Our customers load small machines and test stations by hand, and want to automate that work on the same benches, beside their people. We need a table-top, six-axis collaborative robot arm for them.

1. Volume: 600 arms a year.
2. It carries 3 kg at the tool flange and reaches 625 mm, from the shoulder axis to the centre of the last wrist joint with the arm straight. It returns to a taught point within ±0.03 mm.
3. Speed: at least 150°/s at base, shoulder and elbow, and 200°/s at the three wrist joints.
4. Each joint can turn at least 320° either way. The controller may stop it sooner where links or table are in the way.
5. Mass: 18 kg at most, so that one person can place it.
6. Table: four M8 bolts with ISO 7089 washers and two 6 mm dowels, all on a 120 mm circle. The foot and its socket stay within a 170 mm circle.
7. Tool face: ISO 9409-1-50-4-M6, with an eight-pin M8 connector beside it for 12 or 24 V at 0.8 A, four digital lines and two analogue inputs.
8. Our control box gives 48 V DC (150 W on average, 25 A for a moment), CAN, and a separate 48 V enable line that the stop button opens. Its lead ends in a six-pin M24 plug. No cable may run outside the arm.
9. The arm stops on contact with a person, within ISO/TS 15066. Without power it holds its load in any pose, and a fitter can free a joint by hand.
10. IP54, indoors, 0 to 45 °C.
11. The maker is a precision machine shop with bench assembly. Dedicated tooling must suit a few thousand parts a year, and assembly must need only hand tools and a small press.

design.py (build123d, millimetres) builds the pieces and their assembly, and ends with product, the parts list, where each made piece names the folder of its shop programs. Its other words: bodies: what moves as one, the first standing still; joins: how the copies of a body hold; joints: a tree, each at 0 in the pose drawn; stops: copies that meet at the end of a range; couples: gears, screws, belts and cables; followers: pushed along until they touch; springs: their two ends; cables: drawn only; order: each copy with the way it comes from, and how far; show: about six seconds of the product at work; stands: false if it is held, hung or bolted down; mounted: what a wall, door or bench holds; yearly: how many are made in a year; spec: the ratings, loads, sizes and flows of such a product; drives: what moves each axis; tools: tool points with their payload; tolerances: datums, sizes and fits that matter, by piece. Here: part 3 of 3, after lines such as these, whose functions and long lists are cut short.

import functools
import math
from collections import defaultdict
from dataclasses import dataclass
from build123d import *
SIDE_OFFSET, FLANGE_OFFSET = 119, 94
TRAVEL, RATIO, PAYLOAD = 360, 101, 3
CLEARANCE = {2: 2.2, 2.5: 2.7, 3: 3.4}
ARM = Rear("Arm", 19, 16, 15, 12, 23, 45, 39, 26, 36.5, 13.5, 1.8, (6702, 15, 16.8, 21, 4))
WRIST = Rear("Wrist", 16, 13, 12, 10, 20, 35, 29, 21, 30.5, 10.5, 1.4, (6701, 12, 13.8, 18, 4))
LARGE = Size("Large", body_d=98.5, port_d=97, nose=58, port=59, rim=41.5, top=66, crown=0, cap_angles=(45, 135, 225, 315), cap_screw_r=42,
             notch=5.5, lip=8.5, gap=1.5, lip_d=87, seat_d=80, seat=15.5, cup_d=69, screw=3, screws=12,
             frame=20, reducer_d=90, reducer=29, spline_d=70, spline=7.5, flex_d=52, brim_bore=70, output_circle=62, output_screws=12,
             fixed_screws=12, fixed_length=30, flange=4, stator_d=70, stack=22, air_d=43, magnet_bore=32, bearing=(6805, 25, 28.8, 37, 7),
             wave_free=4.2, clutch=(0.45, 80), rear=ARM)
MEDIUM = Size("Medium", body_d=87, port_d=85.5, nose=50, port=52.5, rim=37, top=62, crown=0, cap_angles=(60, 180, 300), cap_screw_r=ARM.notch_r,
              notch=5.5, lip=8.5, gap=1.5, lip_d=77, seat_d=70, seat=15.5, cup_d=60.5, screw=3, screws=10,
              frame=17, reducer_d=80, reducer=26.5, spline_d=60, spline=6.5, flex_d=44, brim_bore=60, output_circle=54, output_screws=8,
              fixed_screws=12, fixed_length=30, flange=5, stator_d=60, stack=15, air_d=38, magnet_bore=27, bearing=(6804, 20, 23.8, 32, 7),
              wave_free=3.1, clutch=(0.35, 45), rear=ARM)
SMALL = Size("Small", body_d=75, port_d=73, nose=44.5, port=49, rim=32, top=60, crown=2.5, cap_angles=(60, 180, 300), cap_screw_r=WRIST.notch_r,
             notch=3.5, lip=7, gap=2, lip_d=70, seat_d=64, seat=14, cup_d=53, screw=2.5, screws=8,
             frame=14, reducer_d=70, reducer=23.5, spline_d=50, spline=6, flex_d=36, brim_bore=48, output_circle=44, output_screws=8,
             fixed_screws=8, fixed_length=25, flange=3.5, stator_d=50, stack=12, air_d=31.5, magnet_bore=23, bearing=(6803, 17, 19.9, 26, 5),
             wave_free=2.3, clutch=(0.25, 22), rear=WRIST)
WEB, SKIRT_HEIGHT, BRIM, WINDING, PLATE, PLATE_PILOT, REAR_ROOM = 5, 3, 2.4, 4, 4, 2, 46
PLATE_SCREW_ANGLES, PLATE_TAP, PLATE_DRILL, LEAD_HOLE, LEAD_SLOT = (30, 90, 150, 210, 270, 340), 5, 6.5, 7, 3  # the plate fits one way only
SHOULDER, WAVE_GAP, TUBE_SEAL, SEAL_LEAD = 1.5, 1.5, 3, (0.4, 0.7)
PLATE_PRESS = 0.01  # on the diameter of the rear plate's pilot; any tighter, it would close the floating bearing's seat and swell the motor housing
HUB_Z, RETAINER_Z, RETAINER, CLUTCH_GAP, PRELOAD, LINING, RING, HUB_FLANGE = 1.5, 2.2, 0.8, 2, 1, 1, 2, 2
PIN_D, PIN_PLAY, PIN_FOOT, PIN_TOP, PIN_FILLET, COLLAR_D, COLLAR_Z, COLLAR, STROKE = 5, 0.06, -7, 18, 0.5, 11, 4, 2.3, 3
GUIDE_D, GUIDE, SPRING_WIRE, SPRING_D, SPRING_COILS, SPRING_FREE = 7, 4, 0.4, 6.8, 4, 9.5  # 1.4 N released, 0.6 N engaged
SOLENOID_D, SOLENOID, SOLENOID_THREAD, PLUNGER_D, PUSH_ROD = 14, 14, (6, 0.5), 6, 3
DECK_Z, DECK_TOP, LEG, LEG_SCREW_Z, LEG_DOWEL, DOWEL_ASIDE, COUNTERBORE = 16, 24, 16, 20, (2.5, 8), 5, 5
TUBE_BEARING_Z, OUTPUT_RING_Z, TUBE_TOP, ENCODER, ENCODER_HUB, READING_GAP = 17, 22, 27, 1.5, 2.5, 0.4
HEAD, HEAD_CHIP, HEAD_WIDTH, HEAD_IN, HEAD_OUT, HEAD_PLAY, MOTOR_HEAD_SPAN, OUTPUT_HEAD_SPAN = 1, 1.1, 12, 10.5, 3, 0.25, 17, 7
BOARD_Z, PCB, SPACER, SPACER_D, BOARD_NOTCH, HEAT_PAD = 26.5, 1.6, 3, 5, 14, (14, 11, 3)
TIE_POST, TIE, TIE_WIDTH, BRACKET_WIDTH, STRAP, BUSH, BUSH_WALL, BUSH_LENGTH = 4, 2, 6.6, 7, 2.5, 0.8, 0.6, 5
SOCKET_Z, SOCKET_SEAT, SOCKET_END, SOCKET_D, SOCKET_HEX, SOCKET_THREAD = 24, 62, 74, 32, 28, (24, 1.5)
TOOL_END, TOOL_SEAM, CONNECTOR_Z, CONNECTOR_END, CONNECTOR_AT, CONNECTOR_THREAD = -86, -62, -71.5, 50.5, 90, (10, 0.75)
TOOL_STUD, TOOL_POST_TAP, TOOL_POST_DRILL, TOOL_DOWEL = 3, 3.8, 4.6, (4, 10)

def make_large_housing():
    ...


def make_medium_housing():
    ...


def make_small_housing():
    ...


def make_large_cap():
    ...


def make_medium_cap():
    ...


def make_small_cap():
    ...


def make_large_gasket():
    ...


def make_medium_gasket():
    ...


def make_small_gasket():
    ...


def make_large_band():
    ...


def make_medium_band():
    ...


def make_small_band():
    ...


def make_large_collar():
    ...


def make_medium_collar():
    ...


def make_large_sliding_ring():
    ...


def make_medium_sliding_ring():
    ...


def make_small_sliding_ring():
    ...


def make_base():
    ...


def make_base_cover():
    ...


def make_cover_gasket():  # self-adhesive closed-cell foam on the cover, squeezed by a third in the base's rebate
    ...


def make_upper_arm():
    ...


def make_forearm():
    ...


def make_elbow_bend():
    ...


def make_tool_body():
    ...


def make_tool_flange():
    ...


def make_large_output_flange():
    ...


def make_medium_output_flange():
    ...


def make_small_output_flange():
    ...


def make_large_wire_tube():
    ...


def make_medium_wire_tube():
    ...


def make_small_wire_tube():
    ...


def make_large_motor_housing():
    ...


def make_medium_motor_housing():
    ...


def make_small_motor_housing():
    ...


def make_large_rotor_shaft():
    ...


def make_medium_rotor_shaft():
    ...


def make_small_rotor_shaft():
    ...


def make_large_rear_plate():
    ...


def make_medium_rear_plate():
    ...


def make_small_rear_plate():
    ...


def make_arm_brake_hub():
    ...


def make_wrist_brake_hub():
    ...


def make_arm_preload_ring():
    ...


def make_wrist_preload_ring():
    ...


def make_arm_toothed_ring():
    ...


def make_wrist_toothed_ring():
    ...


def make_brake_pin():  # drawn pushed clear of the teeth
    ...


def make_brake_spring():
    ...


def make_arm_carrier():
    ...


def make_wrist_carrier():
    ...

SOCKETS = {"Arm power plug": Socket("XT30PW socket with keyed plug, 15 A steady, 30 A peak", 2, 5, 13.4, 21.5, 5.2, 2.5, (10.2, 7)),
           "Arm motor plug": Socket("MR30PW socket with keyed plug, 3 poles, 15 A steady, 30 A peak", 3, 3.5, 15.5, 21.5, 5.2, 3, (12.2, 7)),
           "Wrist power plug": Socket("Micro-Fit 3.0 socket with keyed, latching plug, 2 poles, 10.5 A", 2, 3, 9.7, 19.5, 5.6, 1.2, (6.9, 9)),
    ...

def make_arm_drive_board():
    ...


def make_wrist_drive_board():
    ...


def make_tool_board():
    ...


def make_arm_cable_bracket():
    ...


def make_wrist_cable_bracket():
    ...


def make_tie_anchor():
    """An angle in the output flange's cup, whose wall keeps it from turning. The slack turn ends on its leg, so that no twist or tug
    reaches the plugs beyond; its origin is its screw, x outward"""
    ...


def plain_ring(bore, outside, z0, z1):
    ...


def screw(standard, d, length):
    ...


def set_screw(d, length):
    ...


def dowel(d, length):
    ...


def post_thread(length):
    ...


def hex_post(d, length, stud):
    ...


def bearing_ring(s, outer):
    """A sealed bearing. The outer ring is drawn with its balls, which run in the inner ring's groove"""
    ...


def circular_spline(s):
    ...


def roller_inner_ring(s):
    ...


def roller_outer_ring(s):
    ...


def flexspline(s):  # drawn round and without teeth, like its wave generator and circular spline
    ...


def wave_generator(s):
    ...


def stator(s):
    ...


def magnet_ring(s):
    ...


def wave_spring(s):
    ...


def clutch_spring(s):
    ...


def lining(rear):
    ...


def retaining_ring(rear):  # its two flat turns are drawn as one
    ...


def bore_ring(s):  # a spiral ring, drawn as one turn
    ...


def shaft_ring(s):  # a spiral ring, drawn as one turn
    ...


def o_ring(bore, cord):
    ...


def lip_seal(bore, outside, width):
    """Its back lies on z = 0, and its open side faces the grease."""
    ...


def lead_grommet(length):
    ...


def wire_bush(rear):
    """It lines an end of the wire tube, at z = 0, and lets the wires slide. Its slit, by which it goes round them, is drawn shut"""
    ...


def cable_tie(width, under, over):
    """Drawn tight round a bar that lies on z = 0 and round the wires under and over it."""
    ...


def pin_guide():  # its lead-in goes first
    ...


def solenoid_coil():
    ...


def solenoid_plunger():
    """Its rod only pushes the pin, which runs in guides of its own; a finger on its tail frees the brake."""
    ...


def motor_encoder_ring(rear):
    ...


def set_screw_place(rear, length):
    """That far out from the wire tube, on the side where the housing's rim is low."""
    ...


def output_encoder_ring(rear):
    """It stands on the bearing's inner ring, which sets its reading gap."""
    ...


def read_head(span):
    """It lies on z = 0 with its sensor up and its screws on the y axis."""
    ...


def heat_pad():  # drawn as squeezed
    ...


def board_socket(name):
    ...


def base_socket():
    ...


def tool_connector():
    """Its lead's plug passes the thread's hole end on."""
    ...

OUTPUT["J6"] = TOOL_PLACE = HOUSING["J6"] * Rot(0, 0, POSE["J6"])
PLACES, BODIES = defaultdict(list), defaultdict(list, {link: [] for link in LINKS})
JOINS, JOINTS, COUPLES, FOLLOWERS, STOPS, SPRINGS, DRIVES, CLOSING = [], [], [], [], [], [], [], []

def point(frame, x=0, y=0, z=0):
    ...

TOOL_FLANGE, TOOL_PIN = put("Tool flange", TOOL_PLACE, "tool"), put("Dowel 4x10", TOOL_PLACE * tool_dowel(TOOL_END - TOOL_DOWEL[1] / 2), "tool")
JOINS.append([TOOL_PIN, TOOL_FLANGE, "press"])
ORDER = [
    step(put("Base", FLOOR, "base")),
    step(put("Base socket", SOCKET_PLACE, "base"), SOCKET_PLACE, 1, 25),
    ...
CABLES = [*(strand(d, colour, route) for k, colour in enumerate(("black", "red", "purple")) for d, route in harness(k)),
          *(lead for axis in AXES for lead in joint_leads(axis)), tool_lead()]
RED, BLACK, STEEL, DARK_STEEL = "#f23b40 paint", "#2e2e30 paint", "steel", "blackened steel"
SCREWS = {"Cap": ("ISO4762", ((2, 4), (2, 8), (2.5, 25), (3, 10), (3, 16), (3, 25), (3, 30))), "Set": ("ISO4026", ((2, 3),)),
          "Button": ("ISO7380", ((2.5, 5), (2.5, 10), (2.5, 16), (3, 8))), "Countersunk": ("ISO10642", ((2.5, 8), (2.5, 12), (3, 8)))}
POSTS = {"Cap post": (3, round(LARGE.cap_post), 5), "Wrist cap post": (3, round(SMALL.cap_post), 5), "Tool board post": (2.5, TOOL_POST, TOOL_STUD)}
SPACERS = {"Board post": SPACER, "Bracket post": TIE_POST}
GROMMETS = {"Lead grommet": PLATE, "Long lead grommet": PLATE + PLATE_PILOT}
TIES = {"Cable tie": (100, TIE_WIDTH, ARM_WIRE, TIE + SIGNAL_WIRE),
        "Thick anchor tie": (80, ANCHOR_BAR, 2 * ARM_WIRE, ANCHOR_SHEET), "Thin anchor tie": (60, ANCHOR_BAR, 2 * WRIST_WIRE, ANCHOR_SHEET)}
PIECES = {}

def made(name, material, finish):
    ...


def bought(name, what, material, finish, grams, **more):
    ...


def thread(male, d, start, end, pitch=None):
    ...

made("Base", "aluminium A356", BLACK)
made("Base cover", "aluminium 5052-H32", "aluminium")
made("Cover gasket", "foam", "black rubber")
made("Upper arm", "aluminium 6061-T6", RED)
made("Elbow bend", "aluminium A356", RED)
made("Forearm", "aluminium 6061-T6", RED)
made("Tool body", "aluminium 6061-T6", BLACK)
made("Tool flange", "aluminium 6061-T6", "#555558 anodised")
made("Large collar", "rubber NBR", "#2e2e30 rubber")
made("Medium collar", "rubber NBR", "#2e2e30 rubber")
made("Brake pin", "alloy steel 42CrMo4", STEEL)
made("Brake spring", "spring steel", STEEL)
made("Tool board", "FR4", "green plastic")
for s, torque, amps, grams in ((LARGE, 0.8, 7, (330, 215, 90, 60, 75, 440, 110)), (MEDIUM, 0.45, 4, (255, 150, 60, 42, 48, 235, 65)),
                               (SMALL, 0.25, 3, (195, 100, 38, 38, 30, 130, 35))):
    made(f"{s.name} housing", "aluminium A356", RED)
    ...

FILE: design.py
for rear in (ARM, WRIST):
    for piece, finish in (("brake hub", DARK_STEEL), ("preload ring", DARK_STEEL), ("toothed ring", STEEL)):
        made(f"{rear.name} {piece}", "alloy steel 42CrMo4", finish)
    made(f"{rear.name} drive board", "FR4", "green plastic")
    made(f"{rear.name} cable bracket", "acetal (POM)", "white plastic")
    bought(f"{rear.name} tube seal", f"rotary shaft seal {rear.tube_d} x {rear.shaft_end} x {TUBE_SEAL}, NBR", "rubber NBR", "black rubber", 0.4)
    made(f"{rear.name} carrier", "aluminium 6061-T6", "aluminium")
    bought(f"{rear.name} lining", f"friction ring for a {rear.hub_d} hub, {rear.ring_d} x {LINING}, friction 0.35", "phenolic laminate", "#5a4632 plastic", 0.6)
    bought(f"{rear.name} retaining ring", f"spiral retaining ring for a {rear.hub_d} shaft", "spring steel", DARK_STEEL, 1.5, flexible=True)
    bought(f"{rear.name} wire bush", f"slit snap bushing for a {rear.tube_bore} hole", "PA6", "white plastic", 0.2)
    bought(f"{rear.name} motor encoder ring", f"magnetic encoder ring {rear.encoder_d} x {rear.hub_d}, 17 bit", "stainless steel 430", "dark grey plastic", rear.encoder_d / 2 - 10)
    bought(f"{rear.name} output encoder ring", f"absolute magnetic encoder ring {rear.encoder_d} on a set-screw hub, bore {rear.tube_d}, 20 bit", "stainless steel 430",
           "dark grey plastic", rear.encoder_d / 2 - 4, threads=[thread(False, 2, *(set_screw_place(rear, out).position for out in (ENCODER_HUB, 0)))])
    for ring, mass in (("inner", 1), ("outer", 2.4)):
        bought(f"Bearing {rear.bearing[0]} {ring} ring", f"ball bearing {rear.bearing[0]}-2Z, {rear.tube_d} x {rear.bearing[3]} x {rear.bearing[4]}", "bearing steel 100Cr6", STEEL, mass)
bought("Motor read head", "encoder read head with lead, 5 V, SSI", "FR4", "green plastic", 1)
bought("Output read head", "absolute encoder read head with lead and battery-free Wiegand turn counter, 5 V, SSI", "FR4", "green plastic", 1.5)
bought("Solenoid coil", f"tubular push solenoid {SOLENOID_D} x {SOLENOID}, 48 V, 2 N at {STROKE} mm on a 30 W pulse, 5 N holding on 1.5 W at 20 C", "steel", "zinc steel", 13,
       threads=[thread(True, SOLENOID_THREAD[0], (0, 0, DECK_TOP), (0, 0, PIN_TOP + STROKE), SOLENOID_THREAD[1])])
bought("Solenoid plunger", PIECES["Solenoid coil"]["bought"], "steel", STEEL, 2.6)
bought("Pin guide", f"hardened guide bush {PIN_D} x {GUIDE_D} x {GUIDE}, outside s6", "bearing steel 100Cr6", STEEL, 0.6)
bought("Heat pad", "insulating thermal gap pad {} x {} x {}, 3 W/mK, self-adhesive".format(*HEAT_PAD), "silicone", "#8fa8c8 rubber", 1.3)
for name, length in SPACERS.items():
    bought(name, f"round spacer {SPACER_D} x {length} for M2.5", "brass C360", "brass", round(0.12 * length, 1))
for d, length in (LEG_DOWEL, TOOL_DOWEL):
    PIECES[f"Dowel {d}x{length}"] = {"bought": f"ISO2338 {d}x{length}"}
for name, length in GROMMETS.items():
    bought(name, f"slit sleeve grommet {LEAD_HOLE - 2} x {LEAD_HOLE}, {length} long, NBR", "rubber NBR", "black rubber", 0.1)
made("Tie anchor", "stainless steel 304", "stainless steel")
for name, (length, *_) in TIES.items():
    bought(name, f"cable tie {STRAP} x {length}, cut off", "PA6", "black plastic", 0.1, flexible=True)
bought("Base socket", "circular panel socket M24, 6 pins, 48 V 25 A, IP67", "brass C360", "nickel", 55,
       threads=[thread(True, SOCKET_THREAD[0], (0, 0, 0), (0, 0, -12), SOCKET_THREAD[1])])
bought("Tool connector", "M8 panel socket with lead, M10 x 0.75 mounting thread, 8 pins, 30 V 1.5 A, IP67", "brass C360", "nickel", 8,
       threads=[thread(True, CONNECTOR_THREAD[0], (0, 0, 0), (0, 0, -8), CONNECTOR_THREAD[1])])
for name, socket in SOCKETS.items():
    bought(name, socket.what, "PA6", "yellow plastic" if name.startswith("Arm") else "white plastic", socket.grams)
for name, (d, length, stud) in POSTS.items():
    bought(name, f"hexagon spacer M{d} x {length}, male-female", "brass C360", "brass", round(length * d * d / 55, 1),
           threads=[thread(True, d, (0, 0, 0), (0, 0, -stud)), thread(False, d, (0, 0, length), (0, 0, length - post_thread(length)))])
for kind, (standard, sizes) in SCREWS.items():
    for d, length in sizes:
        PIECES[f"{kind} screw M{d}x{length}"] = {"bought": f"{standard} M{d}x{length}", "finish": DARK_STEEL}
PIECES["Bright screw M3x8"] = {"bought": "ISO7380 M3x8", "finish": "zinc steel"}


def copies(piece, shape):
    return [place * shape for place in PLACES[piece]]


if __name__ == "__main__":
    assembly = Compound(children=[
        *copies("Base", make_base()),  # Base
        *copies("Base cover", make_base_cover()),  # Base cover
        *copies("Cover gasket", make_cover_gasket()),  # Cover gasket
        *copies("Upper arm", make_upper_arm()),  # Upper arm
        *copies("Elbow bend", make_elbow_bend()),  # Elbow bend
        *copies("Forearm", make_forearm()),  # Forearm
        *copies("Tool body", make_tool_body()),  # Tool body
        *copies("Tool flange", make_tool_flange()),  # Tool flange
        *copies("Large collar", make_large_collar()),  # Large collar
        *copies("Medium collar", make_medium_collar()),  # Medium collar
        *copies("Large housing", make_large_housing()),  # Large housing
        *copies("Medium housing", make_medium_housing()),  # Medium housing
        *copies("Small housing", make_small_housing()),  # Small housing
        *copies("Large cap", make_large_cap()),  # Large cap
        *copies("Medium cap", make_medium_cap()),  # Medium cap
        *copies("Small cap", make_small_cap()),  # Small cap
        *copies("Large gasket", make_large_gasket()),  # Large gasket
        *copies("Medium gasket", make_medium_gasket()),  # Medium gasket
        *copies("Small gasket", make_small_gasket()),  # Small gasket
        *copies("Large band", make_large_band()),  # Large band
        *copies("Medium band", make_medium_band()),  # Medium band
        *copies("Small band", make_small_band()),  # Small band
        *copies("Large sliding ring", make_large_sliding_ring()),  # Large sliding ring
        *copies("Medium sliding ring", make_medium_sliding_ring()),  # Medium sliding ring
        *copies("Small sliding ring", make_small_sliding_ring()),  # Small sliding ring
        *copies("Large output flange", make_large_output_flange()),  # Large output flange
        *copies("Medium output flange", make_medium_output_flange()),  # Medium output flange
        *copies("Small output flange", make_small_output_flange()),  # Small output flange
        *copies("Large wire tube", make_large_wire_tube()),  # Large wire tube
        *copies("Medium wire tube", make_medium_wire_tube()),  # Medium wire tube
        *copies("Small wire tube", make_small_wire_tube()),  # Small wire tube
        *copies("Large motor housing", make_large_motor_housing()),  # Large motor housing
        *copies("Medium motor housing", make_medium_motor_housing()),  # Medium motor housing
        *copies("Small motor housing", make_small_motor_housing()),  # Small motor housing
        *copies("Large rotor shaft", make_large_rotor_shaft()),  # Large rotor shaft
        *copies("Medium rotor shaft", make_medium_rotor_shaft()),  # Medium rotor shaft
        *copies("Small rotor shaft", make_small_rotor_shaft()),  # Small rotor shaft
        *copies("Large rear plate", make_large_rear_plate()),  # Large rear plate
        *copies("Medium rear plate", make_medium_rear_plate()),  # Medium rear plate
        *copies("Small rear plate", make_small_rear_plate()),  # Small rear plate
        *copies("Arm brake hub", make_arm_brake_hub()),  # Arm brake hub
        *copies("Wrist brake hub", make_wrist_brake_hub()),  # Wrist brake hub
        *copies("Arm preload ring", make_arm_preload_ring()),  # Arm preload ring
        *copies("Wrist preload ring", make_wrist_preload_ring()),  # Wrist preload ring

        *copies("Arm toothed ring", make_arm_toothed_ring()),  # Arm toothed ring
        *copies("Wrist toothed ring", make_wrist_toothed_ring()),  # Wrist toothed ring
        *copies("Arm drive board", make_arm_drive_board()),  # Arm drive board
        *copies("Wrist drive board", make_wrist_drive_board()),  # Wrist drive board
        *copies("Arm cable bracket", make_arm_cable_bracket()),  # Arm cable bracket
        *copies("Wrist cable bracket", make_wrist_cable_bracket()),  # Wrist cable bracket
        *copies("Tie anchor", make_tie_anchor()),  # Tie anchor
        *copies("Brake pin", make_brake_pin()),  # Brake pin
        *copies("Brake spring", make_brake_spring()),  # Brake spring
        *copies("Arm carrier", make_arm_carrier()),  # Arm carrier
        *copies("Wrist carrier", make_wrist_carrier()),  # Wrist carrier
        *copies("Tool board", make_tool_board()),  # Tool board
        *copies("Large crossed roller outer ring", roller_outer_ring(LARGE)),  # Large crossed roller outer ring
        *copies("Large crossed roller inner ring", roller_inner_ring(LARGE)),  # Large crossed roller inner ring
        *copies("Large circular spline", circular_spline(LARGE)),  # Large circular spline
        *copies("Large flexspline", flexspline(LARGE)),  # Large flexspline
        *copies("Large wave generator", wave_generator(LARGE)),  # Large wave generator
        *copies("Large stator", stator(LARGE)),  # Large stator
        *copies("Large magnet ring", magnet_ring(LARGE)),  # Large magnet ring
        *copies("Large wave spring", wave_spring(LARGE)),  # Large wave spring
        *copies("Large clutch spring", clutch_spring(LARGE)),  # Large clutch spring
        *copies("Large bore ring", bore_ring(LARGE)),  # Large bore ring
        *copies("Large shaft ring", shaft_ring(LARGE)),  # Large shaft ring
        *copies("Large spline O-ring", o_ring(*LARGE.spline_o_ring)),  # Large spline O-ring
        *copies("Large brim O-ring", o_ring(*LARGE.brim_o_ring)),  # Large brim O-ring
        *copies("Large lip seal", lip_seal(LARGE.seat_d, LARGE.reducer_d, LARGE.seal)),  # Large lip seal
        *copies("Bearing 6805 inner ring", bearing_ring(LARGE, outer=False)),  # Bearing 6805 inner ring
        *copies("Bearing 6805 outer ring", bearing_ring(LARGE, outer=True)),  # Bearing 6805 outer ring
        *copies("Medium crossed roller outer ring", roller_outer_ring(MEDIUM)),  # Medium crossed roller outer ring
        *copies("Medium crossed roller inner ring", roller_inner_ring(MEDIUM)),  # Medium crossed roller inner ring
        *copies("Medium circular spline", circular_spline(MEDIUM)),  # Medium circular spline
        *copies("Medium flexspline", flexspline(MEDIUM)),  # Medium flexspline
        *copies("Medium wave generator", wave_generator(MEDIUM)),  # Medium wave generator
        *copies("Medium stator", stator(MEDIUM)),  # Medium stator
        *copies("Medium magnet ring", magnet_ring(MEDIUM)),  # Medium magnet ring
        *copies("Medium wave spring", wave_spring(MEDIUM)),  # Medium wave spring
        *copies("Medium clutch spring", clutch_spring(MEDIUM)),  # Medium clutch spring
        *copies("Medium bore ring", bore_ring(MEDIUM)),  # Medium bore ring
        *copies("Medium shaft ring", shaft_ring(MEDIUM)),  # Medium shaft ring
        *copies("Medium spline O-ring", o_ring(*MEDIUM.spline_o_ring)),  # Medium spline O-ring
        *copies("Medium brim O-ring", o_ring(*MEDIUM.brim_o_ring)),  # Medium brim O-ring
        *copies("Medium lip seal", lip_seal(MEDIUM.seat_d, MEDIUM.reducer_d, MEDIUM.seal)),  # Medium lip seal
        *copies("Bearing 6804 inner ring", bearing_ring(MEDIUM, outer=False)),  # Bearing 6804 inner ring
        *copies("Bearing 6804 outer ring", bearing_ring(MEDIUM, outer=True)),  # Bearing 6804 outer ring
        *copies("Small crossed roller outer ring", roller_outer_ring(SMALL)),  # Small crossed roller outer ring
        *copies("Small crossed roller inner ring", roller_inner_ring(SMALL)),  # Small crossed roller inner ring
        *copies("Small circular spline", circular_spline(SMALL)),  # Small circular spline
        *copies("Small flexspline", flexspline(SMALL)),  # Small flexspline
        *copies("Small wave generator", wave_generator(SMALL)),  # Small wave generator
        *copies("Small stator", stator(SMALL)),  # Small stator
        *copies("Small magnet ring", magnet_ring(SMALL)),  # Small magnet ring
        *copies("Small wave spring", wave_spring(SMALL)),  # Small wave spring
        *copies("Small clutch spring", clutch_spring(SMALL)),  # Small clutch spring
        *copies("Small bore ring", bore_ring(SMALL)),  # Small bore ring
        *copies("Small shaft ring", shaft_ring(SMALL)),  # Small shaft ring
        *copies("Small spline O-ring", o_ring(*SMALL.spline_o_ring)),  # Small spline O-ring
        *copies("Small brim O-ring", o_ring(*SMALL.brim_o_ring)),  # Small brim O-ring
        *copies("Small lip seal", lip_seal(SMALL.seat_d, SMALL.reducer_d, SMALL.seal)),  # Small lip seal
        *copies("Bearing 6803 inner ring", bearing_ring(SMALL, outer=False)),  # Bearing 6803 inner ring
        *copies("Bearing 6803 outer ring", bearing_ring(SMALL, outer=True)),  # Bearing 6803 outer ring
        *copies("Arm tube seal", lip_seal(ARM.tube_d, ARM.shaft_end, TUBE_SEAL)),  # Arm tube seal
        *copies("Arm motor encoder ring", motor_encoder_ring(ARM)),  # Arm motor encoder ring
        *copies("Arm output encoder ring", output_encoder_ring(ARM)),  # Arm output encoder ring
        *copies("Arm lining", lining(ARM)),  # Arm lining
        *copies("Arm retaining ring", retaining_ring(ARM)),  # Arm retaining ring
        *copies("Bearing 6702 inner ring", bearing_ring(ARM, outer=False)),  # Bearing 6702 inner ring
        *copies("Bearing 6702 outer ring", bearing_ring(ARM, outer=True)),  # Bearing 6702 outer ring
        *copies("Wrist tube seal", lip_seal(WRIST.tube_d, WRIST.shaft_end, TUBE_SEAL)),  # Wrist tube seal
        *copies("Wrist motor encoder ring", motor_encoder_ring(WRIST)),  # Wrist motor encoder ring
        *copies("Wrist output encoder ring", output_encoder_ring(WRIST)),  # Wrist output encoder ring
        *copies("Wrist lining", lining(WRIST)),  # Wrist lining
        *copies("Wrist retaining ring", retaining_ring(WRIST)),  # Wrist retaining ring
        *copies("Bearing 6701 inner ring", bearing_ring(WRIST, outer=False)),  # Bearing 6701 inner ring
        *copies("Bearing 6701 outer ring", bearing_ring(WRIST, outer=True)),  # Bearing 6701 outer ring
        *copies("Motor read head", read_head(MOTOR_HEAD_SPAN)),  # Motor read head
        *copies("Output read head", read_head(OUTPUT_HEAD_SPAN)),  # Output read head
        *copies("Solenoid coil", solenoid_coil()),  # Solenoid coil
        *copies("Solenoid plunger", solenoid_plunger()),  # Solenoid plunger
        *copies("Lead grommet", lead_grommet(GROMMETS["Lead grommet"])),  # Lead grommet
        *copies("Long lead grommet", lead_grommet(GROMMETS["Long lead grommet"])),  # Long lead grommet
        *copies("Arm wire bush", wire_bush(ARM)),  # Arm wire bush
        *copies("Wrist wire bush", wire_bush(WRIST)),  # Wrist wire bush
        *copies("Cable tie", cable_tie(*TIES["Cable tie"][1:])),  # Cable tie
        *copies("Thick anchor tie", cable_tie(*TIES["Thick anchor tie"][1:])),  # Thick anchor tie
        *copies("Thin anchor tie", cable_tie(*TIES["Thin anchor tie"][1:])),  # Thin anchor tie
        *copies("Base socket", base_socket()),  # Base socket
        *copies("Tool connector", tool_connector()),  # Tool connector
        *copies("Arm power plug", board_socket("Arm power plug")),  # Arm power plug
        *copies("Arm motor plug", board_socket("Arm motor plug")),  # Arm motor plug
        *copies("Wrist power plug", board_socket("Wrist power plug")),  # Wrist power plug
        *copies("Wrist motor plug", board_socket("Wrist motor plug")),  # Wrist motor plug
        *copies("Latching plug 2", board_socket("Latching plug 2")),  # Latching plug 2
        *copies("Latching plug 3", board_socket("Latching plug 3")),  # Latching plug 3
        *copies("Latching plug 4", board_socket("Latching plug 4")),  # Latching plug 4
        *copies("Latching plug 8", board_socket("Latching plug 8")),  # Latching plug 8
        *copies("Thermistor plug", board_socket("Thermistor plug")),  # Thermistor plug
        *copies("Pin guide", pin_guide()),  # Pin guide
        *copies("Heat pad", heat_pad()),  # Heat pad
        *copies("Cap post", hex_post(*POSTS["Cap post"])),  # Cap post
        *copies("Wrist cap post", hex_post(*POSTS["Wrist cap post"])),  # Wrist cap post
        *copies("Tool board post", hex_post(*POSTS["Tool board post"])),  # Tool board post
        *copies("Board post", plain_ring(CLEARANCE[2.5], SPACER_D, 0, SPACERS["Board post"])),  # Board post
        *copies("Bracket post", plain_ring(CLEARANCE[2.5], SPACER_D, 0, SPACERS["Bracket post"])),  # Bracket post
        *copies("Dowel 2.5x8", dowel(*LEG_DOWEL)),  # Dowel 2.5x8
        *copies("Dowel 4x10", dowel(*TOOL_DOWEL)),  # Dowel 4x10
        *copies("Set screw M2x3", set_screw(2, 3)),  # Set screw M2x3
        *copies("Cap screw M2x4", screw("ISO4762", 2, 4)),  # Cap screw M2x4
        *copies("Cap screw M2x8", screw("ISO4762", 2, 8)),  # Cap screw M2x8
        *copies("Cap screw M2.5x25", screw("ISO4762", 2.5, 25)),  # Cap screw M2.5x25
        *copies("Cap screw M3x10", screw("ISO4762", 3, 10)),  # Cap screw M3x10
        *copies("Cap screw M3x16", screw("ISO4762", 3, 16)),  # Cap screw M3x16
        *copies("Cap screw M3x25", screw("ISO4762", 3, 25)),  # Cap screw M3x25
        *copies("Cap screw M3x30", screw("ISO4762", 3, 30)),  # Cap screw M3x30
        *copies("Button screw M2.5x5", screw("ISO7380", 2.5, 5)),  # Button screw M2.5x5
        *copies("Button screw M2.5x10", screw("ISO7380", 2.5, 10)),  # Button screw M2.5x10
        *copies("Button screw M2.5x16", screw("ISO7380", 2.5, 16)),  # Button screw M2.5x16
        *copies("Countersunk screw M2.5x12", screw("ISO10642", 2.5, 12)),  # Countersunk screw M2.5x12
        *copies("Button screw M3x8", screw("ISO7380", 3, 8)),  # Button screw M3x8
        *copies("Bright screw M3x8", screw("ISO7380", 3, 8)),  # Bright screw M3x8
        *copies("Countersunk screw M2.5x8", screw("ISO10642", 2.5, 8)),  # Countersunk screw M2.5x8
        *copies("Countersunk screw M3x8", screw("ISO10642", 3, 8)),  # Countersunk screw M3x8
    ])

product = {
    "name": "REDS six-axis collaborative arm, 3 kg",
    "yearly": 600,
    "pieces": PIECES,
    "bodies": dict(BODIES),
    "joins": JOINS,
    "joints": JOINTS,
    "couples": COUPLES,
    "followers": FOLLOWERS,
    "stops": STOPS,
    "springs": SPRINGS,
    "drives": DRIVES,
    "tools": [{"on": "Tool flange-1", "at": point(TOOL_PLACE, z=-FLANGE_OFFSET), "payload_kg": PAYLOAD}],
    # Rails: 48 V from the control box, through the base socket, whose shell earths the base; 3 A in use and 21 A for a moment, of which 10 A at most
    #   go on to the wrist; on the red and black wires from board to board (fine-stranded, FEP; 1.5 mm2 as far as J3, then 0.75). The box holds the fuse and,
    #   on the arm's side of its contactors, the braking resistor, which keeps the bus under 54 V. Each drive board makes 5 V for its encoders and 3.3 V for
    #   its logic; the tool board gives 0, 12 or 24 V at 0.8 A to the tool connector through a resettable fuse.
    # Enable: a second 48 V rail, 0.3 A, and 0.9 A while the brakes are freed one by one, from the box's stop relay on the purple cable's third core.
    #   It alone feeds the solenoids and, as 12 V, the gate drivers; no motor can feed it.
    # Motors: each on its own board's three-phase bridge, by the yellow, green and blue leads; steady and peak 7 and 12 A on J1 and J2, 4 and 9 A on J3,
    #   3 and 5 A on the wrist; 36 V or less of back-EMF at full speed. Each board reads a thermistor in the winding (a white pair) and one at its bridge.
    # Brakes: each solenoid between the enable rail and its board's low-side switch, by a white pair. Encoders: two SSI inputs a board, by the grey cables.
    # Commands: the purple cable's CAN pair, in and out of every board, ended on the tool board.
    # Speed: beside people the controller caps the flange at 0.25 m/s, until tests have set the value.
    # Stop: the button opens the contactors and the enable rail. Whatever the firmware does, the bridges go dead and the springs lift all six brake pins.
    # The purple cable, the white pairs and the grey cables of four and eight cores are each drawn as one strand
    "cables": CABLES,
    "order": ORDER,
    "show": [{"move": {"J1": -40, "J2": 35, "J3": 20, "J4": 15, "J5": -50, "J6": 0}, "seconds": 1.2},
             {"move": {"J1": -40, "J2": 70, "J3": 5, "J4": 75, "J5": 40, "J6": -90}, "seconds": 1.2},
             {"move": {"J1": 30, "J2": 30, "J3": -25, "J4": 5, "J5": 40, "J6": -90}, "seconds": 1.2},
             {"move": {"J1": 90, "J2": 70, "J3": 5, "J4": 75, "J5": 40, "J6": 270}, "seconds": 1.6},
             {"move": {"J1": 0, "J2": 0, "J3": 0, "J4": 0, "J5": 0, "J6": 0}, "seconds": 1.6}],
    "tolerances": {f"{s.name} rear plate": {"features": [{"at": [(s.stator_d + PLATE_PRESS) / 2, 0, -PLATE - PLATE_PILOT / 2], "size": "js6"}]} for s in (LARGE, MEDIUM, SMALL)},
    "stands": False,
    "mounted": ["Base-1"],
    "spec": {"grams": 16000, "volts": 48, "watts": 150, "ip": 54, "mates": [["Tool flange-1", "PCD 50"], ["Base-1", "PCD 120"]]},
}
